**Product**
A long-range, petrol-engined, fixed-wing unmanned aircraft that works from small runways.

**Who needs it and why**
- Survey and observation operators, who cover pipelines, forests and coast with sensors of their own.
- They fly it daily, keep it for years and mend it themselves. Damage from a bad landing should cost them one section, not the aircraft.

**Goals and targets**
- Payload: up to 10 kg, in various weights, changed in the field.
- Range: 300 km with full payload, cruising at 25 m/s or faster.
- Take-off run: within 80 m on a level hard strip.
- Loads: 3.8 g with full payload, in gusts, turns and firm landings.

**Limits**
- Take-off mass: no more than 42 kg with full payload and fuel.
- Span: no more than 4.1 m, for shared hangars.
- Transport: no packed section longer than 1.8 m, so that it fits a van.
- Rigging: two people with hand tools, within 30 minutes.

**Safety**
- One dead battery or supply must not bring it down.
- Loss of control power must stop the engine.

**Environment**
- 0 to 40 °C, strong sun, dust and short showers. Petrol will be spilt in refuelling.

**Volume and price**
- 100 aircraft a year.
- A middle-priced product: cost matters, but less than upkeep.

**Shop and suppliers**
- A light-aircraft maker's workshop and its usual subcontractors: metal and wood machining, casting, welding, sheet work, plastics moulding and forming, printing, laminating, electronics, springs and finishing. Engines, servos, avionics and standard parts are bought.

# The design

## What the brief loads onto the airframe

The mass budget is 19.0 kg dry. The materials chosen below add about 3.2 kg, so I count on 22.2 kg. With 10 kg of payload and 8.6 litres of petrol (6.4 kg), take-off mass is 38.6 kg.

- Lift at 3.8 g: 38.6 × 9.81 × 3.8 = 1,439 N.
- Payload on the floor: 10 × 9.81 × 3.8 = 373 N.
- Wing area is 1.31 m². With a lift coefficient of 1.4 it stalls at √(2 × 379 / (1.225 × 1.31 × 1.4)) = 18 m/s.
- I choose a cruise of 30 m/s, where the dynamic pressure is 551 Pa.

## Four layout choices

| Choice | Taken | Alternative | Why it loses |
|---|---|---|---|
| Engine | behind the pod, tail on two booms | in the nose, one long fuselage | exhaust passes the sensors; a 2.65 m fuselage needs a joint anyway |
| Wing | centre panel and two outer panels | two halves | each half is 1,835 mm, over the 1.8 m limit |
| Tail | inverted V between the booms | fin on each boom and a tailplane | three moving surfaces instead of two |
| Shells and skins | formed sheet and plywood | laminate | about 3.2 kg lighter, but hand lay-up for every panel; the mass limit doesn't call for it |

The booms are 1,362 mm apart. Each hangs between the two ribs that close the centre wing, so those ribs serve both boom and wing joint.

## Wing and its joints

The skins are 1 mm birch plywood with the grain at 45° to the span. This carries torsion far better than the same thickness of ABS. Ribs and spars slot together and need no jig for their spacing. Carbon flats form the spar caps.

At 3.8 g an outer panel carries 28.4% of the lift, 409 N, centred 519 mm outside the joint: 212 N m. The 30 × 27 mm carbon joiner has a section modulus of 912 mm³, hence 232 MPa. Two toggle latches a side keep the panel home.

The pod hangs on two 10 mm dowels in front and two M6 bolts behind. Dowels guide the wing home and leave only two bolts to tighten.

## Booms and tail

At full tail lift in cruise (coefficient 0.8, about 0.40 m²) the load is 551 × 0.40 × 0.8 = 176 N, near 90 N a boom. It acts about 1.18 m behind the rear of two aluminium hangers, 152 mm apart. The rear hanger carries 90 × (1,175 + 152) / 152 = 786 N.

The 36 × 34 mm carbon tube runs through both hangers, so they take the tail's bending. The printed socket fairs the joint, and its spigot with six screws keeps the boom from sliding or turning. Bending in the tube is 90 × 1,175 / 936 = 113 MPa.

## Gear and propeller

A firm landing puts 719 N on each main wheel, 302 mm outside the bow's bolts. Across the bolt holes the 7 mm bow has 627 mm³, hence 346 MPa. That is under the yield of 7075-T6, about 500 MPa, but beyond the 276 MPa of 6061-T6. Fatigue at the bolt holes under daily landings has still to be worked out. The bow is also the spring.

The engine is a 120 cc opposed twin. A 24 × 16 inch propeller clears the ground by 492 − 305 = 187 mm. I estimate that the bow sinks up to 80 mm in a firm landing, still to be tested, which leaves 107 mm.

The legs are as long as the stalling angle asks. The wing gains about 0.092 of lift coefficient a degree, lifts nothing at about −3.5° and sits at 2° to the pod, so it stalls near 1.4 / 0.092 − 3.5 − 2 = 10° nose-up. I allow 12°, as lift flattens before the stall. There the propeller comes down by 394 × sin 12° = 82 mm and still clears by 25 mm. Legs 60 mm shorter would let it touch at about 7°, and a 27 inch propeller, with 69 mm left over the sunk bow, would strike too.

The nose wheel trails on a fork. A spring of about 27 N/mm sits inside the strut, with 12 mm of travel. At 3.8 g the wheel carries 54 × 3.8 = 205 N. Dragged back with as much, it puts 205 × 365 / 264 = 283 MPa on the strut's 14 mm journal, against the same 500 MPa. But the journal meets its shoulder in a sharp corner, which the sum leaves out: it needs a fillet, with a chamfer in the bearing block's bore to clear it, and then a fatigue sum.

## Torque at the loaded axes

Hinge moments assume a coefficient of 0.5 at 30 m/s.

| Axis | Needs | Has |
|---|---|---|
| Aileron, ±20° | 1.0 N m | two servos, each 1.0 rated, 2.1 peak |
| Ruddervator, ±25° | 1.0 N m | one servo, 1.0 rated, 2.1 peak |
| Steering, ±30° | 54 N × 0.7 × 43 mm = 1.6 N m standing | 1.4 rated, 2.9 peak |
| Propeller | 8.5 kW at 7,500 rpm = 10.8 N m | direct drive on the engine's own bearings |

At the surfaces, servo arms and horns are both 28 mm, so each linkage there is a parallelogram. The steering servo has a sprung arm that gives way when the wheel is knocked. Turning the wheel at a standstill exceeds its continuous rating, so the autopilot must keep that to moments.

## Pieces, materials and processes

At 100 aircraft a year, flat parts cut from files and simple forming tools suit better than injection moulds.

| Pieces | Material | Process and what it asks |
|---|---|---|
| Pod and hatch halves | PPSU | thermoformed; 1.5° of draft on the pod's flat belly and back; bears petrol |
| Boom halves | ABS | thermoformed |
| Wing and tail skins | birch plywood | laser-cut, steamed over a form; single curvature |
| Ribs, spars, frames, floor | plywood | laser-cut; flat, with slots |
| Leading strips; trailing strips and stringers | spruce | routed; sawn |
| Tips, tail ends, sockets, blocks | PA12 | powder printed; hollow pieces need ways out for the powder |
| Cowl | PPSU | formed; bears petrol, and lasting heat to about 180 °C; how hot it gets beside the cylinders is to be measured |
| Firewall | plywood | routed from 25 mm to a 9 mm web |
| Main bow | 7075-T6 | laser-cut and rolled |
| Hangers, fork, clamp | 6061-T6 | milled from plate |
| Nose strut; slider | 7075-T6; stainless 303 | turned and milled; slider ground |
| Bearing blocks | acetal | milled, reamed |
| Fuel tank | HDPE | rotationally moulded in one piece |
| Horns, tiller, nose link | 6061-T6 | laser-cut from plate |
| Wheel hubs, spacers | 6061-T6 | turned; main hubs also milled to three spokes |
| Seam strips of pod | PPSU | routed |
| Seam strips of booms | ABS | laser-cut |
| Nose spring | spring steel | coiled |
| Distribution board | FR4 | printed circuit |

Engine, silencers, propeller, servos, avionics, batteries, carbon sections, latches, tyres and wheel bearings are bought.

## Payload sets the balance

The payload bolts to two rails with 16 M4 nuts at a 70 mm pitch. To keep the balance at 24 to 27% of the mean chord, 10 kg sits 800 mm behind the nose, 7 kg at 710, 5 kg at 580 and 3.5 kg at 400. The tank lies near the centre of gravity, so burning fuel hardly moves it. The batteries ride in the nose for the same balance.

## Power, leads and fuel

Two 7.2 V, 35 Ah packs each feed a 25 A regulator of their own; either can run the aircraft. Eight stalled servos draw 8 × 2.5 = 20 A, and ignition and avionics bring that to 22 A. The ignition passes through a switch that opens when the control rail is lost.

Plugs are fixed at the wing, boom and tail joints and meet as each joint slides home, so nobody can forget one. Fuel runs through a header tank and filter. Vent and drains leave at the belly.

## Build, rigging and repair

1. Bond frames to the floor, then close the pod halves round them.
2. Fit gear, tank, engine, cowl and avionics.
3. Build the wing, boom and tail sections separately.
4. At the strip: centre wing, booms, tail, outer wings, payload, hatch.

Rigging takes 16 screws and bolts and eight latches, besides the payload's own screws. A surface servo comes out with its lid after four screws and its linkage. A broken boom or outer wing is replaced alone.

## Check against the brief

| Target | Verdict |
|---|---|
| 10 kg payload, various weights | balance met by estimate from 3.5 kg up, at 24 to 27% of the mean chord; room for 10 kg is open, see below; those under 3.5 kg need the ballast supplied; changing it in the field is to be tested |
| 300 km at 25 m/s or more | to be tested; at a lift-to-drag ratio of 10 it takes 38 N × 300 km = 11 MJ of thrust work, against 8.6 × 32 = 275 MJ in the tank |
| Take-off in 80 m | to be tested; lift-off at 21 m/s needs 38.6 × 21² / 160 = 106 N plus drag |
| 3.8 g | to be tested; in flight it is reached only from about 36 m/s, where the autopilot must cut the surfaces' throw to hold tail and servo loads at the cruise figures above |
| 42 kg | expected, not shown; the estimate of 38.6 kg leaves only 3.4 kg, so the first aircraft must be weighed |
| Span 4.1 m | met, 3.67 m |
| Packed length 1.8 m | met, 1.59 m for the pod with propeller |
| Rigging in 30 minutes | to be tested |
| One supply lost; engine stop | provided, to be tested |
| Heat, sun, dust, showers | to be tested; before that the bare PPSU cowl needs paint against the sun, and the carburettor an air filter |
| Spilt petrol | to be tested; pod, hatch and cowl are PPSU, which bears petrol, but paint and loaded bonds have yet to show it |
| A bad landing costs one section | to be tested; each section can be replaced by itself |
| Daily use for years | not shown; wear, and the fatigue life of gear, joiners and bonds, need sums and endurance tests |
| Middle price | not costed; parts and working hours must be priced before release |

Weak spots:

- It must not fly, or stand in the open, without payload or ballast. Empty, its balance is only about 41 mm ahead of the main axles. Payloads under 3.5 kg need ballast to make up at least that. Five steel plates of 160 × 112 × 5 mm, 0.7 kg each, come with the aircraft; they are screwed to the nuts at 340 and 410 mm, with their middle at 400 mm. A stand comes too, with two padded cradles 1,362 mm apart and 480 mm high. It holds up the booms during rigging and while payloads are changed.
- A 10 kg payload must be compact: it passes under the tray in a space about 170 mm wide and 140 mm high. The tray also covers the nuts from 690 mm aft, so its base must reach forward to those at 620. Operators must be asked whether their sensors fit; if not, the tray has to move.
- The belly has no camera window, so the need of a camera that looks down on the centre line is missed. It needs one cut and framed through the seam; place, size and frame depend on the operator's sensor and have to be worked out.
- A ruddervator at full throw uses its servo's whole continuous rating. That leaves no margin on an assumed coefficient: it needs a stronger servo or less throw.
- ABS suffers from petrol, so pod, hatch and their seam strips are PPSU like the cowl. That is dearer, and 0.36 kg heavier; loaded shells, their paint and their bonds are to be tested in petrol.
- The wheels have no brakes. To keep it from rolling at people when the engine starts, chocks for the main wheels come with it. Their 4 m cord lets them be pulled from outside and well ahead of the wing tip, clear of the propeller's plane.
- The propeller turns 394 mm behind the main axles, and a struck blade can fly off. With the bow sunk by 80 mm it touches the ground at about 15° nose-up, beyond the stalling angle. Sink and stalling angle are both estimates; until they are tested, firm landings must be flat.

## Supplied with each aircraft

The ballast plates, the stand and the chocks are loose kit, and are not in the model that follows. No aircraft is released without them.

design.py (build123d, millimetres) builds the pieces and their assembly, and ends with product, the parts list, where each made piece names the folder of its shop programs. Its other words: bodies: what moves as one, the first standing still; joins: how the copies of a body hold; joints: a tree, each at 0 in the pose drawn; stops: copies that meet at the end of a range; loops: pins that close a linkage; rolls: how it runs on the floor; springs: their two ends; cables: drawn only; order: each copy with the way it comes from, and how far; show: about six seconds of the product at work; along: threaded on before the wire is fixed; carries: the load of its use; yearly: how many are made in a year; spec: the ratings, loads, sizes and flows of such a product; drives: what moves each axis; tools: tool points with their payload; balances: it walks, flies, swims or balances. Part 1 of 5:

FILE: design.py
"""Twin-boom pusher UAV with an inverted-V tail, petrol version."""
import functools
import math
from bisect import bisect
from itertools import accumulate

from build123d import *

# x runs aft from the nose tip, y to starboard, z up from a level 60 above the runway; the finished layout is raised to stand on z = 0.

# ---- Pod
POD_WALL = 1.4
DRAFT = 1.5     # the flat belly and back lean this much from the mould's parting
BOND = 0.1      # glue line
PARTING = 0.17  # glue line between two formed halves
POD_END = 1332
BELLY_Z = 287
# station, half width, belly, back, widest line, fullness above and below it
POD_ROWS = [(0, 3, 376, 382, 379, 2, 2), (3, 18, 357, 400, 379, 2, 2), (10, 32, 339, 418, 379, 2, 2), (24, 48, 320, 438, 380, 2, 2.1),
            (45, 63, 305, 459, 382, 2, 2.2), (75, 79, 295, 483, 385, 2, 2.3), (110, 92, 290, 505, 388, 2, 2.4), (155, 105, 288, 528, 392, 2.1, 2.6),
            (210, 116, 287, 549, 396, 2.1, 2.8), (270, 123, 287, 562, 401, 2.2, 3), (340, 128, 287, 568, 406, 2.2, 3.3), (420, 131, 287, 569, 411, 2.3, 3.6),
            (550, 132, 287, 563, 420, 2.5, 4), (660, 132, 287, 560, 425, 2.6, 4.4), (780, 132, 287, 559, 425, 2.8, 4.8), (850, 132, 287, 559, 425, 3.1, 5),
            (900, 132, 287, 559, 425, 4.3, 5.2), (950, 132, 287, 559, 425, 8, 5.5), (1000, 132, 287, 559, 425, 9.5, 5.8),   # the shoulders flare over the wing's nose
            (1100, 132, 287, 558, 425, 8, 6), (1240, 132, 287, 558, 425, 6, 6), (1380, 132, 287, 558, 425, 6, 6)]
SILL_Z, SILL_SLOPE = 386, 4          # the hatch seam: its height at the nose, and how it rises aft
HATCH_LENGTH, HATCH_RAKE = 667, 49   # along the sill; the rear seam's angle to the sill
SEAM = 0.8
FOAM_W, FOAM_T, FOAM_GAP = 6, 2, 1.4   # the hatch sits on foam tape, squeezed by 30%
SILL_TOP = SEAM / 2 - FOAM_GAP
STRIP_W, STRIP_T, BELLY_STRIP_X, BACK_STRIP_END = 20, 1, 200, 965   # joining strips inside the seam of the halves
SPINE_W, SPINE_H = 6, 6                                             # where that seam curves, a plywood spine backs it

# ---- Wing: x from the root's leading edge, z from the chord plane
WING_X, WING_Z, INCIDENCE = 919, 526, 2
SKIN = 1                                # birch aircraft plywood with its grain at 45 degrees to the span, for torsion
NOSE_SEAM, NOSE_LAND = 0.008, 0.026     # of the chord: the skins lie on the leading strip from here to here
TRAIL_X = (-18, -7)                     # from the trailing edge: the wedge that joins both skins
ROOT_CHORD, TIP_CHORD, TIP_SETBACK = 400, 280, 73
WING_THICK, WING_CAMBER = 0.13, 0.036   # of the chord
WEDGE = 0.7                             # aft of this share of the chord both faces are flat
CENTRE_HALF, PANEL, DIHEDRAL, PANEL_GAP = 708, 1052, 0.8, 0.8
# beyond the panel: span, leading edge x and z, trailing edge x and z, thickness, camber
TIP_ROWS = [(0, 73, 0, 353, 0, 0.13, 0.036), (13, 78, 1, 353, 1, 0.124, 0.035), (26, 93, 8, 354, 4, 0.108, 0.03), (38, 126, 21, 355, 12, 0.085, 0.02),
            (50, 180, 34, 357, 24, 0.062, 0.01), (63, 255, 46, 359, 40, 0.045, 0), (75, 340, 55, 361, 55, 0.08, 0)]

# ---- Booms: x from the seam behind the socket, z from the tube's axis
BOOM_X, BOOM_Y, BOOM_Z, BOOM_PITCH = 1330, 681, 461, 0.3
BOOM_WALL, BOOM_LENGTH = 0.8, 950
BOOM_ROWS = [(-12, 27, -37, 53, 0, 3.6, 2.8), (0, 27, -37, 51, 0, 3.5, 2.8), (40, 27, -37, 45, 0, 3.1, 2.8), (90, 27, -37, 40, 0, 2.8, 2.8), (160, 27, -36, 38, 0, 2.8, 2.8),
             (400, 27, -35, 36, 0, 2.8, 2.8), (700, 27, -34, 34, 0, 2.8, 2.8), (970, 27, -33, 33, 0, 2.8, 2.8)]
SOCKET_ROWS = [(-406, 3, 53, 59, 56, 2, 2), (-401, 11, 42, 63, 54, 2.4, 2), (-391, 17, 26, 67, 50, 3, 2.1), (-375, 22, 10, 69, 44, 4, 2.2), (-348, 25, -9, 69, 36, 5, 2.3),
               (-305, 26, -25, 69, 24, 6, 2.5), (-245, 27, -34, 69, 12, 6, 2.7), (-165, 27, -37, 69, 4, 6, 2.8), (-80, 27, -37, 66, 0, 5, 2.8), (0, 27, -37, 51, 0, 3.5, 2.8)]
FAIRING_ROWS = [(950, 27, -33, 33, 0, 2.8, 2.8), (1020, 27, -32, 33, 0, 2.7, 2.7), (1090, 24, -29, 33, 1, 2.5, 2.5), (1160, 19, -23, 33, 4, 2.3, 2.3),
                (1230, 12, -14, 33, 9, 2.2, 2.2), (1285, 5, -3, 33, 14, 2.2, 2.2), (1303, 2.5, 4, 33, 17, 2.2, 2.2)]

# ---- Tail: x from its leading edge, y along the span
TAIL_X, TAIL_TOP, TAIL_PITCH = 2338, 924, 2
TAIL_CHORD, TAIL_THICK = 312, 0.1
TAIL_FLAT, TAIL_SLOPE, KNEE_R, KNEE_RUN = 98, 36, 60, 10
TAIL_PANEL, FOOT_RUN, FOOT_R, FOOT_END = 624, 10, 70, 89
BLEND_R, BLEND_END, BLEND_TURN = 14, 0.36, 45   # the fillet to the boom runs out at this share of the chord; the boom's back lies so far round the foot's bend

THRUST_Z = 432
COWL_WALL = 1.4
COWL_ROWS = [(1333, 132.4, 286.6, 510.4, 425, 8.5, 6), (1349, 132, 287, 510, 425, 8.3, 6), (1420, 127, 305, 508, 428, 5, 4.5), (1480, 112, 333, 503, 431, 3.2, 3.2),
             (1522, 86, 358, 497, 432, 2.3, 2.3), (1546, 58, 374, 490, 432, 2, 2)]
CHEEK_ROWS = [(1333, 170, 373, 491, 432, 4, 4), (1400, 168, 374, 490, 432, 4, 4), (1460, 162, 375, 489, 432, 4, 4), (1505, 148, 385, 479, 432, 3.4, 3.4),
              (1530, 130, 401, 463, 432, 2.8, 2.8)]
CHIN_X, CHIN_HALF, CHIN_TOP, CHIN_R = 1366, 112, 388, 70   # open below: the silencers hang in free air, and choke and needles are in reach
COWL_SCREW_X, COWL_SCREW_Z = 1340, (340, 494)

# ---- Wing structure
WEB_X, REAR_X = 146, 291                       # front faces of the main and rear spars
CENTRE_WEB, OUTER_WEB, REAR_WEB = 4, 4, 4
RIB, HEAVY_RIB = 3, 6
TUBE_X, TUBE_Z, TUBE_D, SLEEVE_D = 125, 16, 30, 33
PEG_X, PEG_Z, PEG_D, PEG_SLEEVE_D = 270, 11, 12, 14
JOINER_IN, JOINER_OUT, PEG_IN, PEG_OUT = 250, 422, 150, 222
SADDLE_RIBS, CENTRE_RIBS, BOOM_RIB = (64, 102), (300, 480), 654
OUTER_RIBS = ((0, HEAVY_RIB), (110, RIB), (219, RIB), (416, HEAVY_RIB), (620, RIB), (832, RIB), (PANEL - HEAVY_RIB, HEAVY_RIB))   # inboard face, thickness
CAP_W, CAP_T, CAP_UNDER, CENTRE_CAP_W = 8, 2, 7, 12
STRINGER_W, STRINGER_H, OUTER_STRINGER = 3, 8, 0.56   # the outer wing's lies at this share of the chord
STRINGERS_X = {1: (197, 244, 340), -1: (197, 244)}    # under the centre wing's top skin, and on its lower skin
COLLAR_T, COLLAR_X, REAR_SLOT, CHEEK = 12, 100, 5, 3
LEAD_X, PLUG_Z = 200, 13                       # the way of the leads
PLUG_W, PLUG_H, PLUG_L = 22, 8, 10             # MPX 8-pole connector
DOWEL_Z, DOWEL_RISE, DOWEL_D, DOWEL_SPAN = 1, 3.5, 10, (-28, 62)
TAIL_WAY_X, LOOM_WAY_X = 78, 172               # where the tail's and the ailerons' leads pass the heavy ribs
TIP_PEGS = (175, 262)
PITOT_X, PITOT_Y = 170, 310
# ---- Wing fittings
WING_BOLT_X, WING_BOLT_Y = 355, 86
HANGERS_X = (170, 322)                         # the rear hanger's bolt shows on top
WING_LATCH_X, TAIL_LATCH_X, HATCH_LATCH_X = (55, 343), (50, 200), 600
WING_PAD_BOND = (0.2, BOND)                    # the front pads lie under curved skin
LATCH_HOLES, KEEPER_HOLE, LATCH_GRIP, LATCH_RISE = (-11, -36), 13, 7, 4

# ---- Control surfaces
AILERON_X, AILERON_Y, AILERON_THROW = 306, (222, 1024), 20
RUDDER_X, RUDDER_THROW = 235, 25
END_GAP = 1.5
AILERON_ARMS, RUDDER_ARM = (176.5, 592.5), 362.5   # along the hinge
AILERON_HINGES, RUDDER_HINGES = (30, 157, 365, 573, 765), (45, 200, 343, 570)   # one beside each horn
KNUCKLE_R, LEAF_T, LEAF_W, LEAF_L = 1.5, 0.9, 16, 17
HINGE_BLOCK_T, HINGE_PIN_X = 4, 9              # each leaf is bonded between the skin and a block in the spar, and pinned
UNDER = KNUCKLE_R + BOND                       # the hinge line lies this far under the top skin
ARM_R, ARM_T, PUSHROD = 28, 3, 80              # servo arms and horns are alike, so each linkage is a parallelogram
# standard servo: 40 x 20 x 37 case, lugs at 48 x 10, 25-tooth spline; x along the case, y along the spline from the arm's middle
SERVO_X, SERVO_Y, SERVO_W, LUG_Y, LUG_T = (-30, 10), (-42, -5), 20, -15, 2.5
LUG_HOLES = [(x, z) for x in (-34, 14) for z in (-5, 5)]
SERVO_LIFT = 10.2
LID_X, LID_Y, LID_T, LID_R = (-50, 30), (-46, 8), 1.5, 5
LID_HOLES = [(x, y) for x in (-45, 25) for y in (-40, 2)]
MOUNT_X, MOUNT_Y = (-58, 38), (-54, 16)

# ---- Boom and tail structure
SPIGOT_D, SPIGOT_IN, SPIGOT_OUT = 42, 20, 135
BOOM_D, BOOM_BORE, BOOM_TUBE_START = 36, 34, -260     # the tube runs on through the socket, and through both hangers
HANGER_D, HANGER_T, HANGER_FOOT, HANGER_THREAD = 43, 12, (40, 6), 14
BOOM_STRIP_W, BOOM_STRIP_L = 12, 385
BOOM_FORMERS = (150, 550, 943)
BOOM_TUBE_END, TAIL_BOLT_X, BOOM_LEAD_Y = 1070, 972, 8
TAIL_SPAR_X, TAIL_SPAR_D, TAIL_SPAR_IN, TAIL_REAR_X = 75, 16, 28, 224
TAIL_RIBS, LIP = (155, RUDDER_ARM + END_GAP + MOUNT_Y[0] - BOND - RIB, RUDDER_ARM + END_GAP + MOUNT_Y[1] + BOND, 500), 10   # the middle two hold the servo mount
TAIL_DOWELS, TAIL_LEAD_X, FOOT_WEBS = (TAIL_SPAR_X, 165), 108, (1022, 1064, 1114, 1160, 1220)
BOOM_SCREWS = ((18, -11), (18, 27), (118, 6))  # x and z of the three screws on each side

# ---- Pod structure
FLOOR_Z, FLOOR_HALF, FLOOR_T, KEEL_X, KEEL_Y = 308, 85, 3, 220, 58
BAY_FRAME_X, END_FRAME_X, WING_FRAME_X, GEAR_FRAMES_X = 450, 770, 900, (1099, 1208)
FRAME_T, FRAME_W, HEAVY_FRAME_T = 4, 18, 6
SILL_T, SILL_W, SILL_DECK, HOOK_X, ARCH_X = 4, 14, 85, 62, 430
TRAY_X, TRAY_Z, TRAY_HALF, RAIL_W, PLATE_T = 690, 460, 100, 14, 9   # the payload passes under the tray
FRONT_WAY, REAR_WAY = (103, 365), (112, 412)   # y and z of the leads' holes in the frames
SHELF_Z, SHELF_HALF = 333, 100
SADDLE_TOP_X, SADDLE_GAP = 61, 0.4
SWITCH_X, SWITCH_Z, FILLER_X = (815, 855), 425, 1230
VENT_X, VENT_Z, DRAINS_X, DRAIN_Y = 1246, 297, (1088, 1314), 16   # vent and drains leave by the belly, far below the cooling inlets
HEADER_X, HEADER_Y, HEADER = 1262, -68, (80, 44, 40)
TANK_X, TANK_L, TANK_W, TANK_H, TANK_R, TANK_WALL, BUNG_X = 917, 262, 210, 172, 20, 2.5, 215
TANK_STRAPS = (975, 1075)
# The payload sets the balance, and is bolted to the rails where it brings the centre of gravity to between 24 and 27% of the mean chord:
# 10 kg at x = 800, 7 kg at 710, 5 kg at 580, 3.5 kg at 400. A lighter one is made up to 3.5 kg; the aircraft is neither flown nor parked in the open without.
PAYLOAD_X, PAYLOAD_RAIL_Y, PAYLOAD_NUTS_X = 800, 48, range(340, 831, 70)
BOARD_X, BOARD_L, BOARD_W, BOARD_R, BOARD_LIFT = 828, 72, 96, 3, 6
BOARD_HOLES = [(x, y) for x in (-31, 31) for y in (-43, 43)]
# ---- Firewall and engine
FIREWALL_X, FIREWALL_T, FIREWALL_WEB, PAD_T, PAD_W, PAD_HOLE = 1324, 25, 9, 15, 110, 36
PAD_R, PAD_EDGE = 10, 3
ENGINE_BOLTS = [(y, z) for y in (-40, 40) for z in (-40, 40)]
CYLINDERS, EXHAUST_X, EXHAUST_Y, EXHAUST_Z = (84, 70), 77, 62, -87
SILENCER_D, SILENCER_X, SILENCER_FACE = 50, (-37, 67), 43            # 190 cc for a cylinder of 60, 40 clear of the plywood and the ignition box
HUB_X, PROP_D, PROP_PITCH, PROP_T, PROP_BOLTS = 190, 610, 406, 24, 34   # 24 x 16 inch, which holds the engine to 7500 rpm and clears the runway on landing
THROTTLE_X, THROTTLE_Z, THROTTLE_SERVO_X, THROTTLE_THROW = 75, -80, 1267, 37.5
FIREWALL_WAYS, WAY_D = ((26, 352), (-24, 366), (-70, 479)), 14   # y and z for pushrod, fuel and the ignition's supply
IGNITION_Y, IGNITION_LUGS = -90, (-38, 38)                       # the ignition box is on the engine's side, away from the fuel

# ---- Main gear
RUNWAY_Z = -59.94   # so far down that the propeller clears it at the stalling angle with the bow sunk
BOW_X, BOW_END_X, BOW_FOOT_X, BOW_T, BOW_R, BOW_HALF = 1113, 1203, 1141, 7, 184, 313
GEAR_BOLTS_X, GEAR_BOLT_Y = (1133, 1183), 36
AXLE_X, WHEEL_D, TYRE_W, STAND_OFF = 1172, 130, 42, 8
RIM_D, RIM_SEAT, RIM_BORE, RIM_W, BOSS_D, SPOKE_W, SPOKES, SPOKE_DROP = 98, 92, 86, 34, 30, 7, 3, 8
# ---- Nose gear: z along the strut from the belly
STRUT_X, STRUT_RAKE, STRUT_D, JOURNAL_D, SLIDER_D = 134, 2.5, 18, 14, 14
STRUT_FOOT, STRUT_BORE_TOP, SLIDER_TOP, CLAMP_Z, PIVOT_Z, STROKE = -208, -90, -155, -199, -253, 12
SPRING_WIRE, SPRING_D, SPRING_COILS, SPRING_FREE = 2.7, 13.6, 15, 70   # 140 to 470 N, or 45 to 200 N at the wheel
LINK_X, LINK_W = -31, 8
FORK_ANGLE, FORK_FRONT, FORK_BACK, FORK_T, FORK_GAP, PRONG = 49.5, 40, 64, 10, 30, 4
FORK_TIES = (-25, -16)   # two screws through spacers tie the front prongs together
NOSE_WHEEL_D, NOSE_TYRE_W, NOSE_RIM_D, NOSE_RIM_SEAT, NOSE_RIM_W = 87.5, 28, 46, 42, 24
BLOCKS_Z, BLOCK_H, BLOCK_BOLT_Y, NOSE_FRAME_X, NOSE_FRAME_TOP = (10, 62), 16, 18, 14, 96
TILLER_Z, STEER_THROW, SAVER_R, DECK_END = 104, 30, 20, 182   # the servo's arm is shorter than the tiller
BATTERY_X, BATTERY_Y, BATTERY = 99, 58, (150, 44, 72)   # fourteen 21700 cells each
PACK_PLUG_X, PACK_PLUG_Y = 375, 73   # where each pack's lead plugs in, on the floor

WING = Pos(WING_X, 0, WING_Z) * Rot(0, INCIDENCE, 0)
OUTER = WING * Pos(0, CENTRE_HALF + PANEL_GAP, 0) * Rot(DIHEDRAL, 0, 0)
BOOM = Pos(BOOM_X, BOOM_Y, BOOM_Z) * Rot(0, BOOM_PITCH, 0)
APEX = Pos(TAIL_X, 0, TAIL_TOP) * Rot(0, TAIL_PITCH, 0)
SILL = Pos(0, 0, SILL_Z) * Rot(0, -SILL_SLOPE, 0)
NOSE = Pos(STRUT_X, 0, BELLY_Z) * Rot(0, STRUT_RAKE, 0)
FORK = NOSE * Pos(0, 0, PIVOT_Z) * Rot(0, FORK_ANGLE, 0)
BELLY = Pos(0, 0, BELLY_Z) * Rot(DRAFT, 0, 0)
ENGINE = Pos(FIREWALL_X + FIREWALL_T + PAD_T, 0, THRUST_Z)
SLIDE = Pos(0, 0, DOWEL_Z) * Rot(0, -DOWEL_RISE, 0)   # the wing slides home along this x
DOWEL = SLIDE * Rot(0, 90, 0)
SIDEWAYS = Location(Plane.XZ)   # lays a flat piece along the airstream
ACROSS = Location(Plane.YZ)     # lays a flat piece across it


def bent(radius, angle):
    """The step along the tail's span round a downward bend."""
    return Pos(0, 0, -radius) * Rot(-angle, 0, 0) * Pos(0, 0, radius)


KNEE = Pos(0, TAIL_FLAT, 0) * bent(KNEE_R, TAIL_SLOPE) * Pos(0, KNEE_RUN, 0)
TAIL = APEX * KNEE
FOOT = BOOM.inverse() * TAIL * Pos(0, TAIL_PANEL, 0)


# ======== Lofted bodies
@functools.cache
def row_curves(rows):
    """Each row's place on its curve, and the slopes there. A round nose grows with the root of the station."""
    spot = (lambda x: math.sqrt(max(x - rows[0][0] + 0.08, 0))) if rows[0][1] < 5 else (lambda x: x)
    us = [spot(r[0]) for r in rows]
    rates = [[(v - u) / (ub - ua) for u, v in zip(a, b)] for a, b, ua, ub in zip(rows, rows[1:], us, us[1:])]
    return spot, us, [rates[0], *([2 * p * q / (p + q) if p * q > 0 else 0 for p, q in zip(a, b)] for a, b in zip(rates, rates[1:])), rates[-1]]


def row_at(rows, x):
    """The row at station x, on curves that pass through the given rows and never overshoot them."""
    spot, us, slopes = row_curves(tuple(rows))
    k = min(max(bisect(us, spot(x)) - 1, 0), len(us) - 2)
    h = us[k + 1] - us[k]
    t = (spot(x) - us[k]) / h
    return [x, *((1 + 2 * t) * (1 - t) ** 2 * a + t * (1 - t) ** 2 * h * p + t * t * (3 - 2 * t) * b + t * t * (t - 1) * h * q
                 for a, b, p, q in list(zip(rows[k], rows[k + 1], slopes[k], slopes[k + 1]))[1:])]


def skin_point(rows, x, turn, inset=0.0):
    """A point and its normal at station x, turn degrees round from the back (0) by starboard to the belly (180), on a face that lies inset under the outside."""
    def on(row, a):
        station, half, low, high, mid, above, below = row
        s, c = math.sin(math.radians(a)), math.cos(math.radians(a))
        rise, n = (high - mid, above) if c > 0 else (mid - low, below)
        r = (abs(s) ** n + abs(c) ** n) ** (-1 / n)
        lean = math.tan(math.radians(DRAFT)) * min(max((n - 2) / 0.25 if c > 0 and rows is POD_ROWS else (n - 2.6) / 0.6, 0), 1)
        return Vector(station, half * r * s, mid + (rise - lean * half * r * abs(s)) * r * c)
    over = x
    for _ in range(4 if inset else 1):
        row = row_at(rows, over)
        normal = (on(row_at(rows, over + 0.02), turn) - on(row, turn)).cross(on(row, turn + 0.1) - on(row, turn - 0.1)).normalized()
        over = max(x + normal.X * inset, rows[0][0])
    point = on(row, turn) - normal * inset
    return Vector(x, point.Y, point.Z), normal


def stations(rows, start, end, count):
    """Stations at even steps along the body's outline."""
    xs = [start + (end - start) * (k / 400) ** 2 for k in range(401)]
    fine = [row_at(rows, x) for x in xs]
    run = [0, *accumulate(math.hypot(b[0] - a[0], 2 * max(abs(v - u) for u, v in zip(a[1:4], b[1:4]))) for a, b in zip(fine, fine[1:]))]
    spots = [(min(bisect(run, s := run[-1] * k / (count - 1)) - 1, 399), s) for k in range(count)]
    return [xs[i] + (xs[i + 1] - xs[i]) * (s - run[i]) / (run[i + 1] - run[i]) for i, s in spots]


def half_ring(rows, x, inset=0.0, side=1, spots=16, parting=0.0):
    """One side of the section across x, from the back to the belly."""
    points = [skin_point(rows, x, 180 * k / spots, inset)[0] for k in range(spots + 1)]
    points = [Vector(x, side * p.Y if 0 < k < spots else parting, p.Z) for k, p in enumerate(points)]
    normals = [skin_point(rows, x, turn)[1] for turn in (0.11, 179.89)]
    ways = [Vector(0, side * n.Z, -n.Y).normalized() * (a - b).length for n, a, b in zip(normals, points[::spots], points[1::spots - 2])]
    return Edge.make_spline(points, ways, parameters=list(range(spots + 1)), scale=False)


def ring(rows, x, inset=0.0, side=0, spots=16):
    """The section across x; side 1 gives its starboard half, closed at the glue line."""
    edge = half_ring(rows, x, inset, 1, spots, side * PARTING / 2)
    return Wire([edge, Edge.make_line(edge @ 1, edge @ 0) if side else half_ring(rows, x, inset, -1, spots)])


def body(rows, start, end, count, inset=0.0, side=0, spots=16):
    """A smooth solid along x through the rows."""
    shift = inset * (rows[0][1] < 5 and start == rows[0][0])
    xs = stations(rows, start, end, count)
    return Solid.make_loft([ring(rows, x + shift * (end - x) / (end - start), inset, side, spots) for x in xs])


def half_shell(rows, start, end, count, wall, spots=16):
    """The starboard half of a body's skin, open at its end, and at its start unless that is a round nose."""
    skins = []
    for inset in (0, wall):
        half = body(rows, start, end, count, inset, 1, spots)
        skins.append(max(half.faces(), key=lambda f: f.bounding_box().size.Y * f.bounding_box().size.X))
    (front, back, keel, spine), (front_in, back_in, keel_in, spine_in) = (
        [*f.edges().sort_by(Axis.X)[::3], *f.edges().sort_by(Axis.X)[1:3].sort_by(Axis.Z)] for f in skins)
    low, high, low_in, high_in = (e.vertices().sort_by(Axis.X) for e in (keel, spine, keel_in, spine_in))
    line = lambda a, b: Edge.make_line(Vector(a), Vector(b))
    rims = [[back, back_in, line(low[1], low_in[1]), line(high[1], high_in[1])]]
    if rows[0][1] < 5:
        rims += [[front, line(low[0], high[0])], [front_in, line(low_in[0], high_in[0])],
                 [keel, spine, keel_in, spine_in, line(low[0], high[0]), line(low_in[0], high_in[0]), line(low[1], low_in[1]), line(high[1], high_in[1])]]
    else:
        rims += [[front, front_in, line(low[0], low_in[0]), line(high[0], high_in[0])],
                 *([a, b, line(p[0], q[0]), line(p[1], q[1])] for a, b, p, q in ((keel, keel_in, low, low_in), (spine, spine_in, high, high_in)))]
    return Solid(Shell([*skins, *(Face(Wire.combine(rim)[0]) for rim in rims)])).fix()


def foil(chord, thick, camber, u, side, out=0.0):
    """A point (x, z) of an aerofoil with a NACA four-digit nose, whose skin is SKIN thick: on the skin's inside, or out from it. u runs from 0 at the nose to 1 at the tail; side 1 is the upper face."""
    def on(v):
        f = v * v
        hump = lambda crest: 1 - (min(f, WEDGE) - crest) * (min(f, WEDGE) - crest + 2 * max(f - WEDGE, 0)) / ((WEDGE - crest) * (2 - WEDGE - crest))
        nose = 5 * (0.2969 * v - math.copysign(0.126 * f + 0.3516 * f ** 2 - 0.2843 * f ** 3 + 0.1036 * f ** 4, v))
        half = thick * (nose if f < 0.3 else hump(0.3) / 2)
        mean = camber * (1 - (f / 0.4 - 1) ** 2 if f < 0.4 else hump(0.4))
        return SKIN + (chord - SKIN) * f, (chord - SKIN) * (mean + side * half)
    (x, z), (xa, za), (xb, zb) = on(u), on(u - 1e-4), on(u + 1e-4)
    run = math.hypot(xb - xa, zb - za)
    return (x, side * out) if u >= 1 else (x - side * out * (zb - za) / run, z + side * out * (xb - xa) / run)


def foil_u(chord, x):
    return math.sqrt((x - SKIN) / (chord - SKIN))


def foil_edge(chord, thick, camber, side, out=0.0, first=0.0, last=1.0, place=Location()):
    """One face of the aerofoil as a spline in the XZ plane."""
    points = [foil(chord, thick, camber, first + (last - first) * k / 16, side, out) for k in range(17)]
    return place * Edge.make_spline([Vector(x, 0, z) for x, z in points], parameters=list(range(17)))


def foil_wire(chord, thick, camber, out=SKIN, first=0.0, last=1.0, place=Location()):
    """The closed aerofoil, cut square where it starts or ends short."""
    upper, lower = (foil_edge(chord, thick, camber, side, out, first, last, place) for side in (1, -1))
    return Wire([upper, Edge.make_line(upper @ 1, lower @ 1), lower, *([Edge.make_line(lower @ 0, upper @ 0)] if first else [])])


def centre_foil(y):
    """Leading edge, chord, thickness and camber of a panel at y."""
    return 0, ROOT_CHORD, WING_THICK, WING_CAMBER


def outer_foil(y):
    return TIP_SETBACK * y / PANEL, ROOT_CHORD + (TIP_CHORD - ROOT_CHORD) * y / PANEL, WING_THICK, WING_CAMBER


def tail_foil(y):
    return 0, TAIL_CHORD, TAIL_THICK, 0


def surface(panel, x, y, side, out=0.0):
    """A point on the inside of a panel's upper (1) or lower (-1) skin, or out from it."""
    lead, chord, thick, camber = panel(y)
    along, z = foil(chord, thick, camber, foil_u(chord, x - lead), side, out)
    return Vector(lead + along, y, z)


def seat(panel, x, y, side, out=0.0):
    """The place that lies flat on the skin there: x aft, z toward the upper side."""
    chordwise = surface(panel, x + 0.5, y, side) - surface(panel, x - 0.5, y, side)
    spanwise = surface(panel, x, y + 0.5, side) - surface(panel, x, y - 0.5, side)
    return Location(Plane(surface(panel, x, y, side, out), chordwise, chordwise.cross(spanwise)))


def middle(panel, x, y):
    """The height of a panel's middle, and half of the room between its skins."""
    top, bottom = (surface(panel, x, y, side).Z for side in (1, -1))
    return (top + bottom) / 2, (top - bottom) / 2


def core_wire(panel, y, out=-BOND, start=None, end=None, place=Location()):
    """A panel's section at y from x = start to x = end."""
    lead, chord, thick, camber = panel(y)
    first, last = foil_u(chord, start - lead) if start else 0.0, foil_u(chord, end - lead) if end else 1.0
    return foil_wire(chord, thick, camber, out, first, last, place * Pos(lead, 0, 0))


def skin(panel, y0, y1, side):
    """One skin of a panel, from the leading strip to the trailing edge."""
    wires = []
    for y in (y0, (y0 + y1) / 2, y1):
        lead, *shape = panel(y)
        outside, inside = (foil_edge(*shape, side, out, math.sqrt(NOSE_SEAM), place=Pos(lead, y, 0)) for out in (SKIN, 0))
        wires.append(Wire([outside, Edge.make_line(outside @ 1, inside @ 1), inside, Edge.make_line(inside @ 0, outside @ 0)]))
    return Solid.make_loft(wires)


def nose_end(panel, y):
    """The x of the leading strip's back."""
    lead, chord, *_ = panel(y)
    return lead + SKIN + (chord - SKIN) * NOSE_LAND


def leading_place(panel, span):
    """On the leading strip's back: x along the span, z forward."""
    root, tip = (Vector(nose_end(panel, y), y, 0) for y in span)
    return Location(Plane(root, tip - root, Vector(0, 0, 1).cross(tip - root)))


def leading_wire(panel, y):
    """The aerofoil's nose, then a rebate for each skin."""
    lead, *shape = panel(y)
    spot = lambda u, side, out: Vector(lead + foil(*shape, u, side, out)[0], y, foil(*shape, u, side, out)[1])
    first, last, noses, lands = math.sqrt(NOSE_SEAM), math.sqrt(NOSE_LAND), [], []
    for side in (1, -1):
        land = [spot(first + (last - first) * k / 4, side, -BOND) for k in range(5)]
        land[-1] = Vector(nose_end(panel, y), y, land[-1].Z)
        u = first
        for _ in range(20):
            u *= land[0].Z / spot(u, side, SKIN).Z
        noses.append([spot(u * k / 4, side, SKIN) for k in range(5)])
        lands.append(Edge.make_spline(land, parameters=list(range(5))))
    nose = Edge.make_spline(noses[0][:0:-1] + noses[1], parameters=list(range(9)))
    return Wire([nose, Edge.make_line(nose @ 1, lands[1] @ 0), lands[1], Edge.make_line(lands[1] @ 1, lands[0] @ 1), lands[0], Edge.make_line(lands[0] @ 0, nose @ 0)])


def leading_strip(panel, span):
    """Closes the nose of a panel. The seam ahead of each skin is filled before painting."""
    root, tip = (leading_place(panel, span).inverse() * leading_wire(panel, y) for y in span)
    with BuildPart() as strip:
        add(Solid.make_loft([root, tip], ruled=True))
        add(block((0.05, round(tip.bounding_box().min.X - 0.05, 2)), (-30, 30), (-1, 30)), mode=Mode.INTERSECT)
    return strip.part


def trailing_faces(panel, y):
    """The normals of the two flat faces that meet at the trailing edge."""
    return [way(seat(panel, sum(panel(y)[:2]) - 20, y, side), z=1) for side in (1, -1)]


def trailing_place(panel, y):
    """On the trailing edge: x aft between the skins, z along the span."""
    start, along = (Vector(sum(panel(at_y)[:2]), at_y, 0) for at_y in (y, y + 100))
    top, lower = trailing_faces(panel, y)
    return Location(Plane(start, (along - start).cross(top + lower), along - start))


def trailing_strip(panel, length):
    top, lower = trailing_faces(panel, 0)
    half = [(x, round(-x * math.tan(math.radians(top.get_angle(lower) / 2)) - BOND / 2, 2)) for x in TRAIL_X]
    return flat(length, [Face(Wire.make_polygon([*half, *((x, -y) for x, y in half[::-1])]))])


def turn_at(rows, x, z, inset=0.0):
    """How far round the body its starboard side passes the height z."""
    low, high = 0.2, 179.8
    for _ in range(18):
        turn = (low + high) / 2
        low, high = (turn, high) if skin_point(rows, x, turn, inset)[0].Z > z else (low, turn)
    return turn


def side_seat(rows, x, z, up=(0, 0, 1)):
    """The place that lies flat on a body's starboard side: x up, z outward."""
    point, normal = skin_point(rows, x, turn_at(rows, x, z))
    return Location(Plane(point, Vector(up) - normal * normal.dot(Vector(up)), normal))


def pod_half_width(x, z, inset=POD_WALL + BOND):
    return skin_point(POD_ROWS, x, turn_at(POD_ROWS, x, z, inset), inset)[0].Y


def cross_section(rows, x, inset, spots=16):
    """A body's section laid in the XY plane: x to starboard, y up."""
    return Face((Pos(x, 0, 0) * ACROSS).inverse() * ring(rows, x, inset, 0, spots))


# ======== Plain shapes and places
def at(place, x=0.0, y=0.0, z=0.0):
    return (place * Pos(x, y, z)).position


def way(place, x=0.0, y=0.0, z=0.0):
    return at(place, x, y, z) - place.position


def across(place, flip="y", thick=0.0):
    """The mirror image of a place, to port. flip: the axis along which the piece is symmetric, or is mirrored itself; thick: its size along z if that is the one."""
    origin, x, z = (Vector(v.X, -v.Y, v.Z) for v in (place.position, way(place, x=1), way(place, z=1)))
    return Location(Plane(origin + z * thick, x, -z) if flip == "z" else Plane(origin, -x if flip == "x" else x, z))


def block(x, y, z, place=Location()):
    """A box between two values of x, of y and of z."""
    return place * Solid.make_box(*(abs(b - a) for a, b in (x, y, z)), Plane((min(x), min(y), min(z))))


def peg(place, d, z0, z1):
    """A cylinder along the z of a place."""
    return place * Solid.make_cylinder(d / 2, abs(z1 - z0), Plane((0, 0, min(z0, z1))))


def patch(x, y, radius=0.0):
    """A rectangle between two values of x and of y."""
    face = Face(Wire.make_polygon([(x[0], y[0]), (x[1], y[0]), (x[1], y[1]), (x[0], y[1])] if (x[1] - x[0]) * (y[1] - y[0]) > 0 else
                                  [(x[0], y[0]), (x[0], y[1]), (x[1], y[1]), (x[1], y[0])]))
    return face.fillet_2d(radius, face.vertices()) if radius else face


def disc(x, y, d):
    return Face(Wire.make_circle(d / 2, Plane((x, y, 0))))


def teardrop(a, ra, b, rb):
    """Two circles and the belt round them."""
    a, b = Vector(*a), Vector(*b)
    along = (b - a).normalized()
    lean = (ra - rb) / (b - a).length
    left, right = (along * lean + Vector(-along.Y, along.X) * (s * math.sqrt(1 - lean ** 2)) for s in (1, -1))
    return Face(Wire([Edge.make_line(a + right * ra, b + right * rb), Edge.make_three_point_arc(b + right * rb, b + along * rb, b + left * rb),
                      Edge.make_line(b + left * rb, a + left * ra), Edge.make_three_point_arc(a + left * ra, a - along * ra, a + right * ra)]))


def flat(thickness, outlines, openings=()):
    """A piece cut from sheet, lying on z = 0."""
    upright = lambda faces: [f if f.normal_at().Z > 0 else -f for f in faces]
    with BuildPart() as piece:
        with BuildSketch():
            add(upright(outlines))
            if openings:
                add(upright(openings), mode=Mode.SUBTRACT)
        extrude(amount=thickness, dir=(0, 0, 1))
    return piece.part


def turned(profile):
    """A round piece about z, from (diameter, z) corners."""
    with BuildPart() as piece:
        with BuildSketch(Plane.XZ):
            with BuildLine():
                Polyline([(d / 2, z) for d, z in profile], close=True)
            make_face()
        revolve(axis=Axis.Z)
    return piece.part


def tube(d, bore, length, edge=0.3):
    return turned([(bore, 0), (d - 2 * edge, 0), (d, edge), (d, length - edge), (d - 2 * edge, length), (bore, length)])


def mirrored(piece):
    with BuildPart() as image:
        add(piece.mirror(Plane.XZ))
    return image.part


def prism(face, z0, z1, place=Location()):
    return place * Solid.extrude(Pos(0, 0, z0) * face, (0, 0, z1 - z0))


# ======== Control surfaces: x aft along the top skin, y along the hinge line
class Control:
    """A built-up surface that carries on its panel's two flat faces behind the hinge line."""

    def __init__(self, panel, hinge_x, span, arms, hinges):
        self.panel, self.arms, self.hinges = panel, arms, hinges
        normal = way(seat(panel, hinge_x, span[0], 1), z=1)
        a, b = (surface(panel, hinge_x + UNDER * normal.X, y, 1) - normal * UNDER for y in (span[0] + END_GAP, span[1] - END_GAP))
        self.place = Location(Plane(a, (b - a).cross(normal), normal))
        self.length = round((b - a).length)
        self.edge = [at(self.place.inverse(), sum(panel(y)[:2]), y) for y in span]
        self.lower = self.place.inverse() * seat(panel, hinge_x + 10, span[0], -1)

    def chord(self, y):
        a, b = self.edge
        return a.X + (b.X - a.X) * (y - a.Y) / (b.Y - a.Y)

    def depth(self, x, y):
        """The height of the lower skin's inside."""
        origin, normal = self.lower.position, way(self.lower, z=1)
        return origin.Z - (normal.X * (x - origin.X) + normal.Y * (y - origin.Y)) / normal.Z

    @functools.cache
    def linkage(self, y):
        """The horn's and the servo's place: the servo's mount lies on the lower skin, one pushrod ahead of the hinge line."""
        hinge, turn, tilt = self.place * Pos(0, y, 0), 15.0, 12.0
        for _ in range(8):
            horn = hinge * Rot(0, -turn, 0)
            servo = horn * Pos(-PUSHROD, 0, 0) * Rot(0, turn - tilt, 0)
            front, back = (min(p.Z - surface(self.panel, p.X, p.Y, -1).Z for p in (at(servo, x, side, -SERVO_LIFT) for side in MOUNT_Y)) for x in MOUNT_X)
            tilt += math.degrees((front - back) / (MOUNT_X[1] - MOUNT_X[0]))
            turn += math.degrees((0.4 * front + 0.6 * back - BOND / 2) / PUSHROD)
        return horn, servo

    def top_skin(self):
        with BuildPart() as piece:
            with BuildSketch():
                Polygon((1.3, 0), (self.chord(0), 0), (self.chord(self.length), self.length), (1.3, self.length), align=None)
            extrude(amount=SKIN)
        return piece.part

    def lower_skin(self):
        on = lambda x, y: tuple(at(self.lower.inverse(), x, y, self.depth(x, y)))[:2]
        shape = lambda x0, x1, y0, y1: Face(Wire.make_polygon([on(x0, y0), on(x1(y0), y0), on(x1(y1), y1), on(x0, y1)]))
        slots = [shape(0, lambda _: 26, y - 2, y + 2) for y in self.arms]
        return flat(SKIN, [shape(2, lambda y: self.chord(y) - 0.3, 0, self.length)], slots)

    def spar(self):
        """Notched for the hinges' blocks."""
        outline = Face(Wire.make_polygon([(0, self.depth(5, 0) + BOND), (self.length, self.depth(5, self.length) + BOND), (self.length, KNUCKLE_R), (0, KNUCKLE_R)]))
        return flat(RIB, [outline], [patch((y - LEAF_W / 2 - BOND, y + LEAF_W / 2 + BOND), (KNUCKLE_R - LEAF_T - HINGE_BLOCK_T - 2 * BOND, 3)) for y in self.hinges])

    def rib_corners(self, y):
        nose, tail = 5 + BOND, self.chord(y) + TRAIL_X[0] - 0.5
        return [(nose, self.depth(nose, y + RIB / 2) + BOND), (tail, self.depth(tail, y + RIB / 2) + BOND), (tail, KNUCKLE_R), (nose, KNUCKLE_R)]

    def rib(self, y):
        return flat(RIB, [Face(Wire.make_polygon(self.rib_corners(y)))])

    def horn_pin(self, y):
        pin = at(self.place.inverse() * self.linkage(y)[0], z=-ARM_R)
        return pin.X, pin.Z

    def horn(self, y):
        """A rib with a leg that stands out through the lower skin."""
        (nose, low), *rest = self.rib_corners(y)
        x, z = self.horn_pin(y)
        leg = [(nose, low), (x - 3.5, z), (x + 3.5, z), (x + 3.5, z + 4), (24, self.depth(24, y + RIB / 2) + BOND)]
        return flat(ARM_T, [Face(Wire.make_polygon(leg + rest)), disc(x, z, 7)], [disc(x, z, 2.1)])

    def lid_window(self, y):
        """The opening for the servo's lid, in the panel's chord plane."""
        centre = at(self.linkage(y)[1], sum(LID_X) / 2, sum(LID_Y) / 2, -SERVO_LIFT)
        wide, long = (LID_X[1] - LID_X[0]) / 2 + 0.6, (LID_Y[1] - LID_Y[0]) / 2 + 0.6
        return patch((centre.X - wide, centre.X + wide), (centre.Y - long, centre.Y + long), LID_R + 0.6)

    def block_notches(self, x):
        """Notches for the fixed leaves' blocks, in the top of the panel's rear spar, whose aft face is at x."""
        spots = [at(self.place, y=y).Y for y in self.hinges]
        return [patch((y - LEAF_W / 2 - BOND, y + LEAF_W / 2 + BOND), (surface(self.panel, x, y + LEAF_W / 2, 1).Z - LEAF_T - HINGE_BLOCK_T - 0.4, 60)) for y in spots]


AILERON = Control(outer_foil, AILERON_X, AILERON_Y, AILERON_ARMS, AILERON_HINGES)
RUDDER = Control(tail_foil, RUDDER_X, (0, TAIL_PANEL), (RUDDER_ARM,), RUDDER_HINGES)
AILERON_RIBS = (0, 385, AILERON.length - RIB)
RUDDER_RIBS = (0, 180, 490, RUDDER.length - RIB)


def make_aileron_top_skin():
    return AILERON.top_skin()


def make_aileron_lower_skin():
    return AILERON.lower_skin()


def make_aileron_spar():
    return AILERON.spar()


def make_aileron_root_rib():
    return AILERON.rib(AILERON_RIBS[0])


def make_aileron_middle_rib():
    return AILERON.rib(AILERON_RIBS[1])


def make_aileron_tip_rib():
    return AILERON.rib(AILERON_RIBS[2])


def make_inner_aileron_horn():
    return AILERON.horn(AILERON_ARMS[0])


def make_outer_aileron_horn():
    return AILERON.horn(AILERON_ARMS[1])


def make_ruddervator_top_skin():
    return RUDDER.top_skin()


def make_ruddervator_lower_skin():
    return RUDDER.lower_skin()


def make_ruddervator_spar():
    return RUDDER.spar()


def make_ruddervator_rib():
    return RUDDER.rib(0)


def make_ruddervator_horn():
    return RUDDER.horn(RUDDER_ARM)


def make_aileron_trailing_strip():
    return trailing_strip(outer_foil, AILERON.length - 2)


def make_ruddervator_trailing_strip():
    return trailing_strip(tail_foil, RUDDER.length)


def make_hinge_block():
    return flat(HINGE_BLOCK_T, [patch((2, LEAF_L), (-LEAF_W / 2, LEAF_W / 2))], [disc(HINGE_PIN_X, 0, 2.1)])


def make_horn_plate():
    """Doubles the top skin over a horn."""
    return flat(LID_T, [patch((6, 34), (-9, 9), 7)])


def make_servo_mount():
    """Bonded inside the lower skin; the lid is screwed to it."""
    return flat(HEAVY_RIB, [patch(MOUNT_X, MOUNT_Y, 3)], [patch((-40, 20), (-44, 6), 1), *(disc(x, y, 1.7) for x, y in LID_HOLES)])


@functools.cache
def make_starboard_servo_lid():
    """Closes the bay and carries the servo on two posts, each on a rib between two screws."""
    with BuildPart() as lid:
        with BuildSketch(Plane.XY.offset(-SERVO_LIFT)):
            add(patch(LID_X, LID_Y, LID_R))
            with Locations(*LID_HOLES):
                Circle(1.25, mode=Mode.SUBTRACT)
            with Locations((-2, 0)):
                SlotOverall(28, ARM_T + 2, mode=Mode.SUBTRACT)
        extrude(amount=-LID_T)
        with BuildSketch(Plane.XY.offset(-SERVO_LIFT)):
            add([patch((end + s * 0.3, end + s * 8), (LUG_Y - 10, LUG_Y)) for end, s in zip(SERVO_X, (-1, 1))])
        extrude(amount=SERVO_LIFT + 9)
        with BuildSketch(Plane.XY.offset(-SERVO_LIFT)):
            add([patch((end + s * 7.8, end + s * 9.7), (LID_Y[0] + 4, LID_Y[1] - 4)) for end, s in zip(SERVO_X, (-1, 1))])
        extrude(amount=8)
        add([peg(Pos(x, LUG_Y, z) * SIDEWAYS, 2.2, 0, 10) for x, z in LUG_HOLES], mode=Mode.SUBTRACT)
    return lid.part


def make_port_servo_lid():
    return mirrored(make_starboard_servo_lid())


# ======== Toggle latches: x from the lever across the seam to the keeper, z out of the skin
def latch_places(lever_seat, keeper_seat):
    """From the seats under the lever's middle and the keeper's screw: both places, with the loop drawn tight on the keeper's hook."""
    lever, keeper = lever_seat * Pos(-sum(LATCH_HOLES) / 2, 0, 0), keeper_seat * Pos(-KEEPER_HOLE, 0, 0)
    slack = at(keeper.inverse() * lever, LATCH_GRIP, 0, LATCH_RISE)
    return lever, keeper * Pos(slack.X - LATCH_GRIP, slack.Y, 0)


SPANWISE = Rot(0, 0, 90)
WING_LATCHES = [latch_places(WING * seat(centre_foil, x, CENTRE_HALF + sum(LATCH_HOLES) / 2, 1, SKIN) * SPANWISE,
                             OUTER * seat(outer_foil, x, KEEPER_HOLE - PANEL_GAP, 1, SKIN) * SPANWISE) for x in WING_LATCH_X]
TAIL_LATCHES = [seat(tail_foil, x, 0, 1, SKIN) * SPANWISE.inverse() for x in TAIL_LATCH_X]
HATCH_LATCH = latch_places(*(side_seat(POD_ROWS, p.X, p.Z, way(SILL, z=1)) for p in (at(SILL, HATCH_LATCH_X, 0, z) for z in (sum(LATCH_HOLES) / 2, KEEPER_HOLE))))


def make_latch_pad():
    return flat(HEAVY_RIB, [patch((-42, -6.5), (-8, 8), 2)], [disc(x, 0, 1.7) for x in LATCH_HOLES])


def make_keeper_pad():
    return flat(HEAVY_RIB, [patch((7.5, 23), (-8, 8), 2)], [disc(KEEPER_HOLE, 0, 1.7)])


def latch_holes(lever):
    return [(lever * Pos(x, 0, 0), 2.5) for x in LATCH_HOLES]


def keeper_hole(keeper):
    return keeper * Pos(KEEPER_HOLE, 0, 0), 2.5


def drilled(holes, reach=6):
    """Cutters for holes given as (place on the outside with z outward, diameter)."""
    return [peg(place, d, -reach, reach) for place, d in holes]


# ======== Centre wing
WING_BOLT = seat(centre_foil, WING_BOLT_X, 0, -1, SKIN)
WING_IN_BOOM = BOOM.inverse() * WING * Pos(0, BOOM_Y, 0)
BOSS, BOOM_BOSS, WASHER_T, LARGE_WASHER_T = 15, 18, 1.6, 1.2
UPSIDE_DOWN = Rot(180, 0, 0)
CENTRE_CAP_X = (WEB_X + (CENTRE_WEB - CENTRE_CAP_W) / 2, WEB_X + (CENTRE_WEB + CENTRE_CAP_W) / 2)
SADDLE_BAY, BOOM_BAY = SADDLE_RIBS[1] - SADDLE_RIBS[0] - HEAVY_RIB - 2 * BOND, CENTRE_HALF - BOOM_RIB - 2 * HEAVY_RIB - 2 * BOND   # between two heavy ribs
STRINGER_Y = (SADDLE_RIBS[1] + HEAVY_RIB + BOND, BOOM_RIB - BOND)
POD_PLUG = SLIDE * Pos(-14, 0, -32) * ACROSS
POD_PLUGS_Y, LEAD_EXITS = (-28, 0, 28), ((TAIL_WAY_X, 35), (LOOM_WAY_X, 26))   # x and y where the leads leave the lower skin


def boss_height(x):
    return round(2 * (middle(centre_foil, x, 0)[1] + SKIN))


def hanger_foot(x):
    """Where a hanger meets the wing's lower skin, in the boom's frame."""
    front, centre, back = (at(WING_IN_BOOM, *surface(centre_foil, x + along, 0, -1, SKIN)) for along in (-HANGER_T / 2, 0, HANGER_T / 2))
    return Pos(round(centre.X), 0, math.floor(10 * min(front.Z, back.Z)) / 10)


HANGER_FEET = [hanger_foot(x) for x in HANGERS_X]
HANGER_BOLTS = [WING_IN_BOOM.inverse() * foot for foot in HANGER_FEET]
HANGER_GRIP = boss_height(HANGERS_X[1])


def both_sides(holes):
    return [(p, d) for place, d in holes for p in (across(place), place)]


def centre_top_cuts():
    """Openings round the bolts' bosses."""
    bosses = [(at(Pos(0, s * y, 0) * place, z=high), d) for s in (-1, 1)
              for place, high, y, d in ((WING_BOLT, boss_height(WING_BOLT_X), WING_BOLT_Y, BOSS), (HANGER_BOLTS[1], HANGER_GRIP, BOOM_Y, BOOM_BOSS))]
    return [disc(p.X, p.Y, d + 0.6) for p, d in bosses]


def centre_top_holes():
    return both_sides([hole for lever, _ in WING_LATCHES for hole in latch_holes(WING.inverse() * lever)])


def centre_lower_holes():
    under = lambda x, y: seat(centre_foil, x, y, -1, SKIN) * UPSIDE_DOWN
    return [(under(PITOT_X, PITOT_Y), 8.1), (under(LOOM_WAY_X, 0), 12),
            *both_sides([(under(WING_BOLT_X, WING_BOLT_Y), 6.6), *((under(bolt.position.X, BOOM_Y), 5.5) for bolt in HANGER_BOLTS),
                         (under(TAIL_WAY_X, BOOM_Y), 12), *((under(x, y), 12) for x, y in LEAD_EXITS)])]


def make_centre_top_skin():
    with BuildPart() as piece:
        add(skin(centre_foil, -CENTRE_HALF, CENTRE_HALF, 1))
        add([*(prism(face, -5, 60) for face in centre_top_cuts()), *drilled(centre_top_holes())], mode=Mode.SUBTRACT)
    return piece.part


def make_centre_lower_skin():
    with BuildPart() as piece:
        add(skin(centre_foil, -CENTRE_HALF, CENTRE_HALF, -1))
        add(drilled(centre_lower_holes()), mode=Mode.SUBTRACT)
    return piece.part


CENTRE_SPAN, OUTER_SPAN, TAIL_SPAN = (-CENTRE_HALF, CENTRE_HALF), (0, PANEL), (BOND, TAIL_PANEL - BOND)


def dowel_holes():
    """In the centre leading strip."""
    return [(leading_place(centre_foil, CENTRE_SPAN).inverse() * Pos(0, s * WING_BOLT_Y, 0) * DOWEL * UPSIDE_DOWN, DOWEL_D + BOND) for s in (-1, 1)]


def make_centre_leading_strip():
    with BuildPart() as strip:
        add(leading_strip(centre_foil, CENTRE_SPAN))
        add(drilled(dowel_holes(), 18), mode=Mode.SUBTRACT)
    return strip.part


def make_centre_trailing_strip():
    return trailing_strip(centre_foil, 2 * CENTRE_HALF)


def stringer(length):
    """Keeps the skin from buckling. Its face y = 0 lies on the skin."""
    return flat(length, [patch((-STRINGER_W / 2, STRINGER_W / 2), (0, STRINGER_H))])


def make_centre_stringer():
    return stringer(STRINGER_Y[1] - STRINGER_Y[0])


def make_middle_stringer():
    return stringer(2 * (SADDLE_RIBS[0] - BOND))

def stringer_place(panel, x, y, side, run=Vector(0, 1, 0)):
    """A stringer's end, square to the skin."""
    start = seat(panel, x, y, side, -BOND)
    inward = way(start, z=-side)
    return Location(Plane(start.position, inward.cross(run), run))


def stringer_notch(panel, x, y, side, room=BOND):
    """In a rib, open to the skin."""
    place = seat(panel, x, y, side)
    lean = -math.degrees(math.atan2(way(place, x=1).Z, way(place, x=1).X))
    return Pos(place.position.X, place.position.Z) * Rot(0, 0, -lean) * patch((-STRINGER_W / 2 - room, STRINGER_W / 2 + room), (-side * (STRINGER_H + BOND + room), side * 2))


def lightening(panel, y, x0, x1, margin=7):
    (z0, r0), (z1, r1) = middle(panel, x0, y), middle(panel, x1, y)
    return teardrop((x0, z0), round(r0 - margin), (x1, z1), round(r1 - margin))


def spar_slot(panel, y, x, thickness, top=None):
    """The rib's half of a cross joint: open below."""
    return patch((x - BOND, x + thickness + BOND), (-40, (middle(panel, x, y)[0] if top is None else top) + BOND))


def rib_face(panel, y, end=None):
    """From the leading strip to the trailing strip, or to x = end."""
    return Face(core_wire(panel, y, start=nose_end(panel, y) + BOND, end=end or sum(panel(y)[:2]) + TRAIL_X[0] - 0.5, place=SIDEWAYS.inverse()))


def plug_window(x, z):
    return patch((x - PLUG_W / 2 - BOND, x + PLUG_W / 2 + BOND), (z - PLUG_H / 2 - BOND, z + PLUG_H / 2 + BOND))


def centre_cap_z(side):
    """The inner face of a centre spar cap, which lies flat under the skin."""
    return side * (min(side * surface(centre_foil, x, 0, side).Z for x in CENTRE_CAP_X) - BOND - CAP_T)


def cap_rooms(span):
    return [patch(span, (centre_cap_z(side) - side * BOND, side * 60)) for side in (1, -1)]


REAR_SLOT_Z = surface(centre_foil, REAR_X, 0, -1).Z + REAR_SLOT   # the heavy ribs keep most of their depth at the rear spar


def lead_way(x, d=12):
    return disc(x, middle(centre_foil, x, 0)[0], d)


def centre_rib(thickness, openings):
    return flat(thickness, [rib_face(centre_foil, 0)],
                [disc(TUBE_X, TUBE_Z, SLEEVE_D + 2 * BOND), *openings, *cap_rooms((CENTRE_CAP_X[0] - BOND, CENTRE_CAP_X[1] + BOND)), spar_slot(centre_foil, 0, WEB_X, CENTRE_WEB),
                 spar_slot(centre_foil, 0, REAR_X, REAR_WEB, REAR_SLOT_Z if thickness == HEAVY_RIB else None)])


def make_centre_rib():
    return centre_rib(RIB, [lightening(centre_foil, 0, 32, 78), lightening(centre_foil, 0, LOOM_WAY_X, 226, STRINGER_H + 4), disc(PEG_X, PEG_Z, PEG_SLEEVE_D + 2 * BOND),
                            *(stringer_notch(centre_foil, x, 0, side) for side, xs in STRINGERS_X.items() for x in xs)])


def make_saddle_rib():
    """The pod hangs on four of these, a pair round each dowel and wing bolt; they have no lightening holes."""
    return centre_rib(HEAVY_RIB, [lead_way(TAIL_WAY_X, 8), lead_way(LOOM_WAY_X, 14)])


def make_boom_rib():
    return centre_rib(HEAVY_RIB, [lightening(centre_foil, 0, 32, 78), lead_way(LEAD_X, 14), disc(PEG_X, PEG_Z, PEG_SLEEVE_D + 2 * BOND)])


def make_end_rib():
    return centre_rib(HEAVY_RIB, [lightening(centre_foil, 0, 32, 78), plug_window(LEAD_X, PLUG_Z), disc(PEG_X, PEG_Z, PEG_SLEEVE_D + 2 * BOND)])


def spar(panel, x, thickness, span, ribs, openings=()):
    """A web between the skins, slotted from above for the ribs, which are given as (face at the lower y, thickness)."""
    ys = [span[0] + (span[1] - span[0]) * k / 4 for k in range(5)]
    top, bottom = ([Vector(y, side * (min(side * surface(panel, face, y, side).Z for face in (x, x + thickness)) - BOND)) for y in ys] for side in (1, -1))
    edge = lambda points: Edge.make_line(points[0], points[-1]) if (points[0] + points[-1] - points[2] * 2).length < 0.02 else Edge.make_spline(points)
    outline = Face(Wire([edge(bottom), Edge.make_line(bottom[-1], top[-1]), edge(top[::-1]), Edge.make_line(top[0], bottom[0])]))
    return flat(thickness, [outline], [*(patch((y - BOND, y + t + BOND), (middle(panel, x, y + t)[0], 60)) for y, t in ribs), *openings])


CENTRE_STATIONS = [*((y, RIB) for y in CENTRE_RIBS), *((y, HEAVY_RIB) for y in (*SADDLE_RIBS, BOOM_RIB, CENTRE_HALF - HEAVY_RIB))]
CENTRE_STATIONS += [(-y - t, t) for y, t in CENTRE_STATIONS]


def make_centre_main_spar():
    return spar(centre_foil, WEB_X, CENTRE_WEB, CENTRE_SPAN, CENTRE_STATIONS, cap_rooms((-CENTRE_HALF - 1, CENTRE_HALF + 1)))


def make_centre_rear_spar():
    deep = [patch((y - BOND, y + t + BOND), (REAR_SLOT_Z, 60)) for y, t in CENTRE_STATIONS if t == HEAVY_RIB]
    return spar(centre_foil, REAR_X, REAR_WEB, CENTRE_SPAN, CENTRE_STATIONS, deep)


def filler(x0, x1, width):
    """A block that fills the centre wing between two stations."""
    return Solid.extrude(Face(core_wire(centre_foil, 0, start=x0, end=x1, place=Pos(0, -width / 2, 0))), (0, width, 0))


def between_cheeks(x, width, z=(-30, 60), place=Location()):
    """A pocket in a block, which leaves a cheek against each rib."""
    return block(x, (CHEEK - width / 2, width / 2 - CHEEK), z, place)


def bolt_block(place, span, width, boss, hole, high, sunk=0.0):
    """Keeps the bolt from crushing the wing; its boss gives the head a square seat in the top skin."""
    with BuildPart() as piece:
        add(filler(*span, width))
        add([between_cheeks((s * (boss / 2 + 1), s * 40), width, place=place) for s in (-1, 1)], mode=Mode.SUBTRACT)
        add(peg(place, boss, 4, high))
        add([peg(place, hole, -2, 40), peg(place, boss - 2.5, high - sunk, 40)], mode=Mode.SUBTRACT)
    return piece.part


def make_wing_bolt_block():
    return bolt_block(WING_BOLT, (WING_BOLT_X - 22, WING_BOLT_X + 22), SADDLE_BAY, BOSS, 6.6, boss_height(WING_BOLT_X), WASHER_T)


def make_rear_hanger_block():
    return bolt_block(HANGER_BOLTS[1], (REAR_X + REAR_WEB + BOND, HANGERS_X[1] + 12), BOOM_BAY, BOOM_BOSS, 5.5, HANGER_GRIP)


def make_front_hanger_block():
    """A channel between the ribs; its bolt is drawn up before the top skin goes on."""
    place = HANGER_BOLTS[0]
    with BuildPart() as piece:
        add(filler(CENTRE_CAP_X[1] + 2 * BOND, HANGERS_X[0] + 16, BOOM_BAY))
        add([between_cheeks((-40, 40), BOOM_BAY, (HANGER_GRIP, 60), place), peg(place, 5.5, -2, 40),
             *(between_cheeks((s * 8, s * 40), BOOM_BAY, place=place) for s in (-1, 1))], mode=Mode.SUBTRACT)
    return piece.part


def make_dowel_block():
    """Two walls hold the dowel, and hand its load to a saddle rib on each side."""
    front, back = nose_end(centre_foil, 0) + BOND, DOWEL_SPAN[1]
    with BuildPart() as piece:
        add(filler(front, back, SADDLE_BAY))
        add(between_cheeks((front + 12, back - 6), SADDLE_BAY), mode=Mode.SUBTRACT)
        add(peg(DOWEL, DOWEL_D + 4, front + 6, back - 3))
        add(peg(DOWEL, DOWEL_D + BOND, 0, back + 2), mode=Mode.SUBTRACT)
    return piece.part
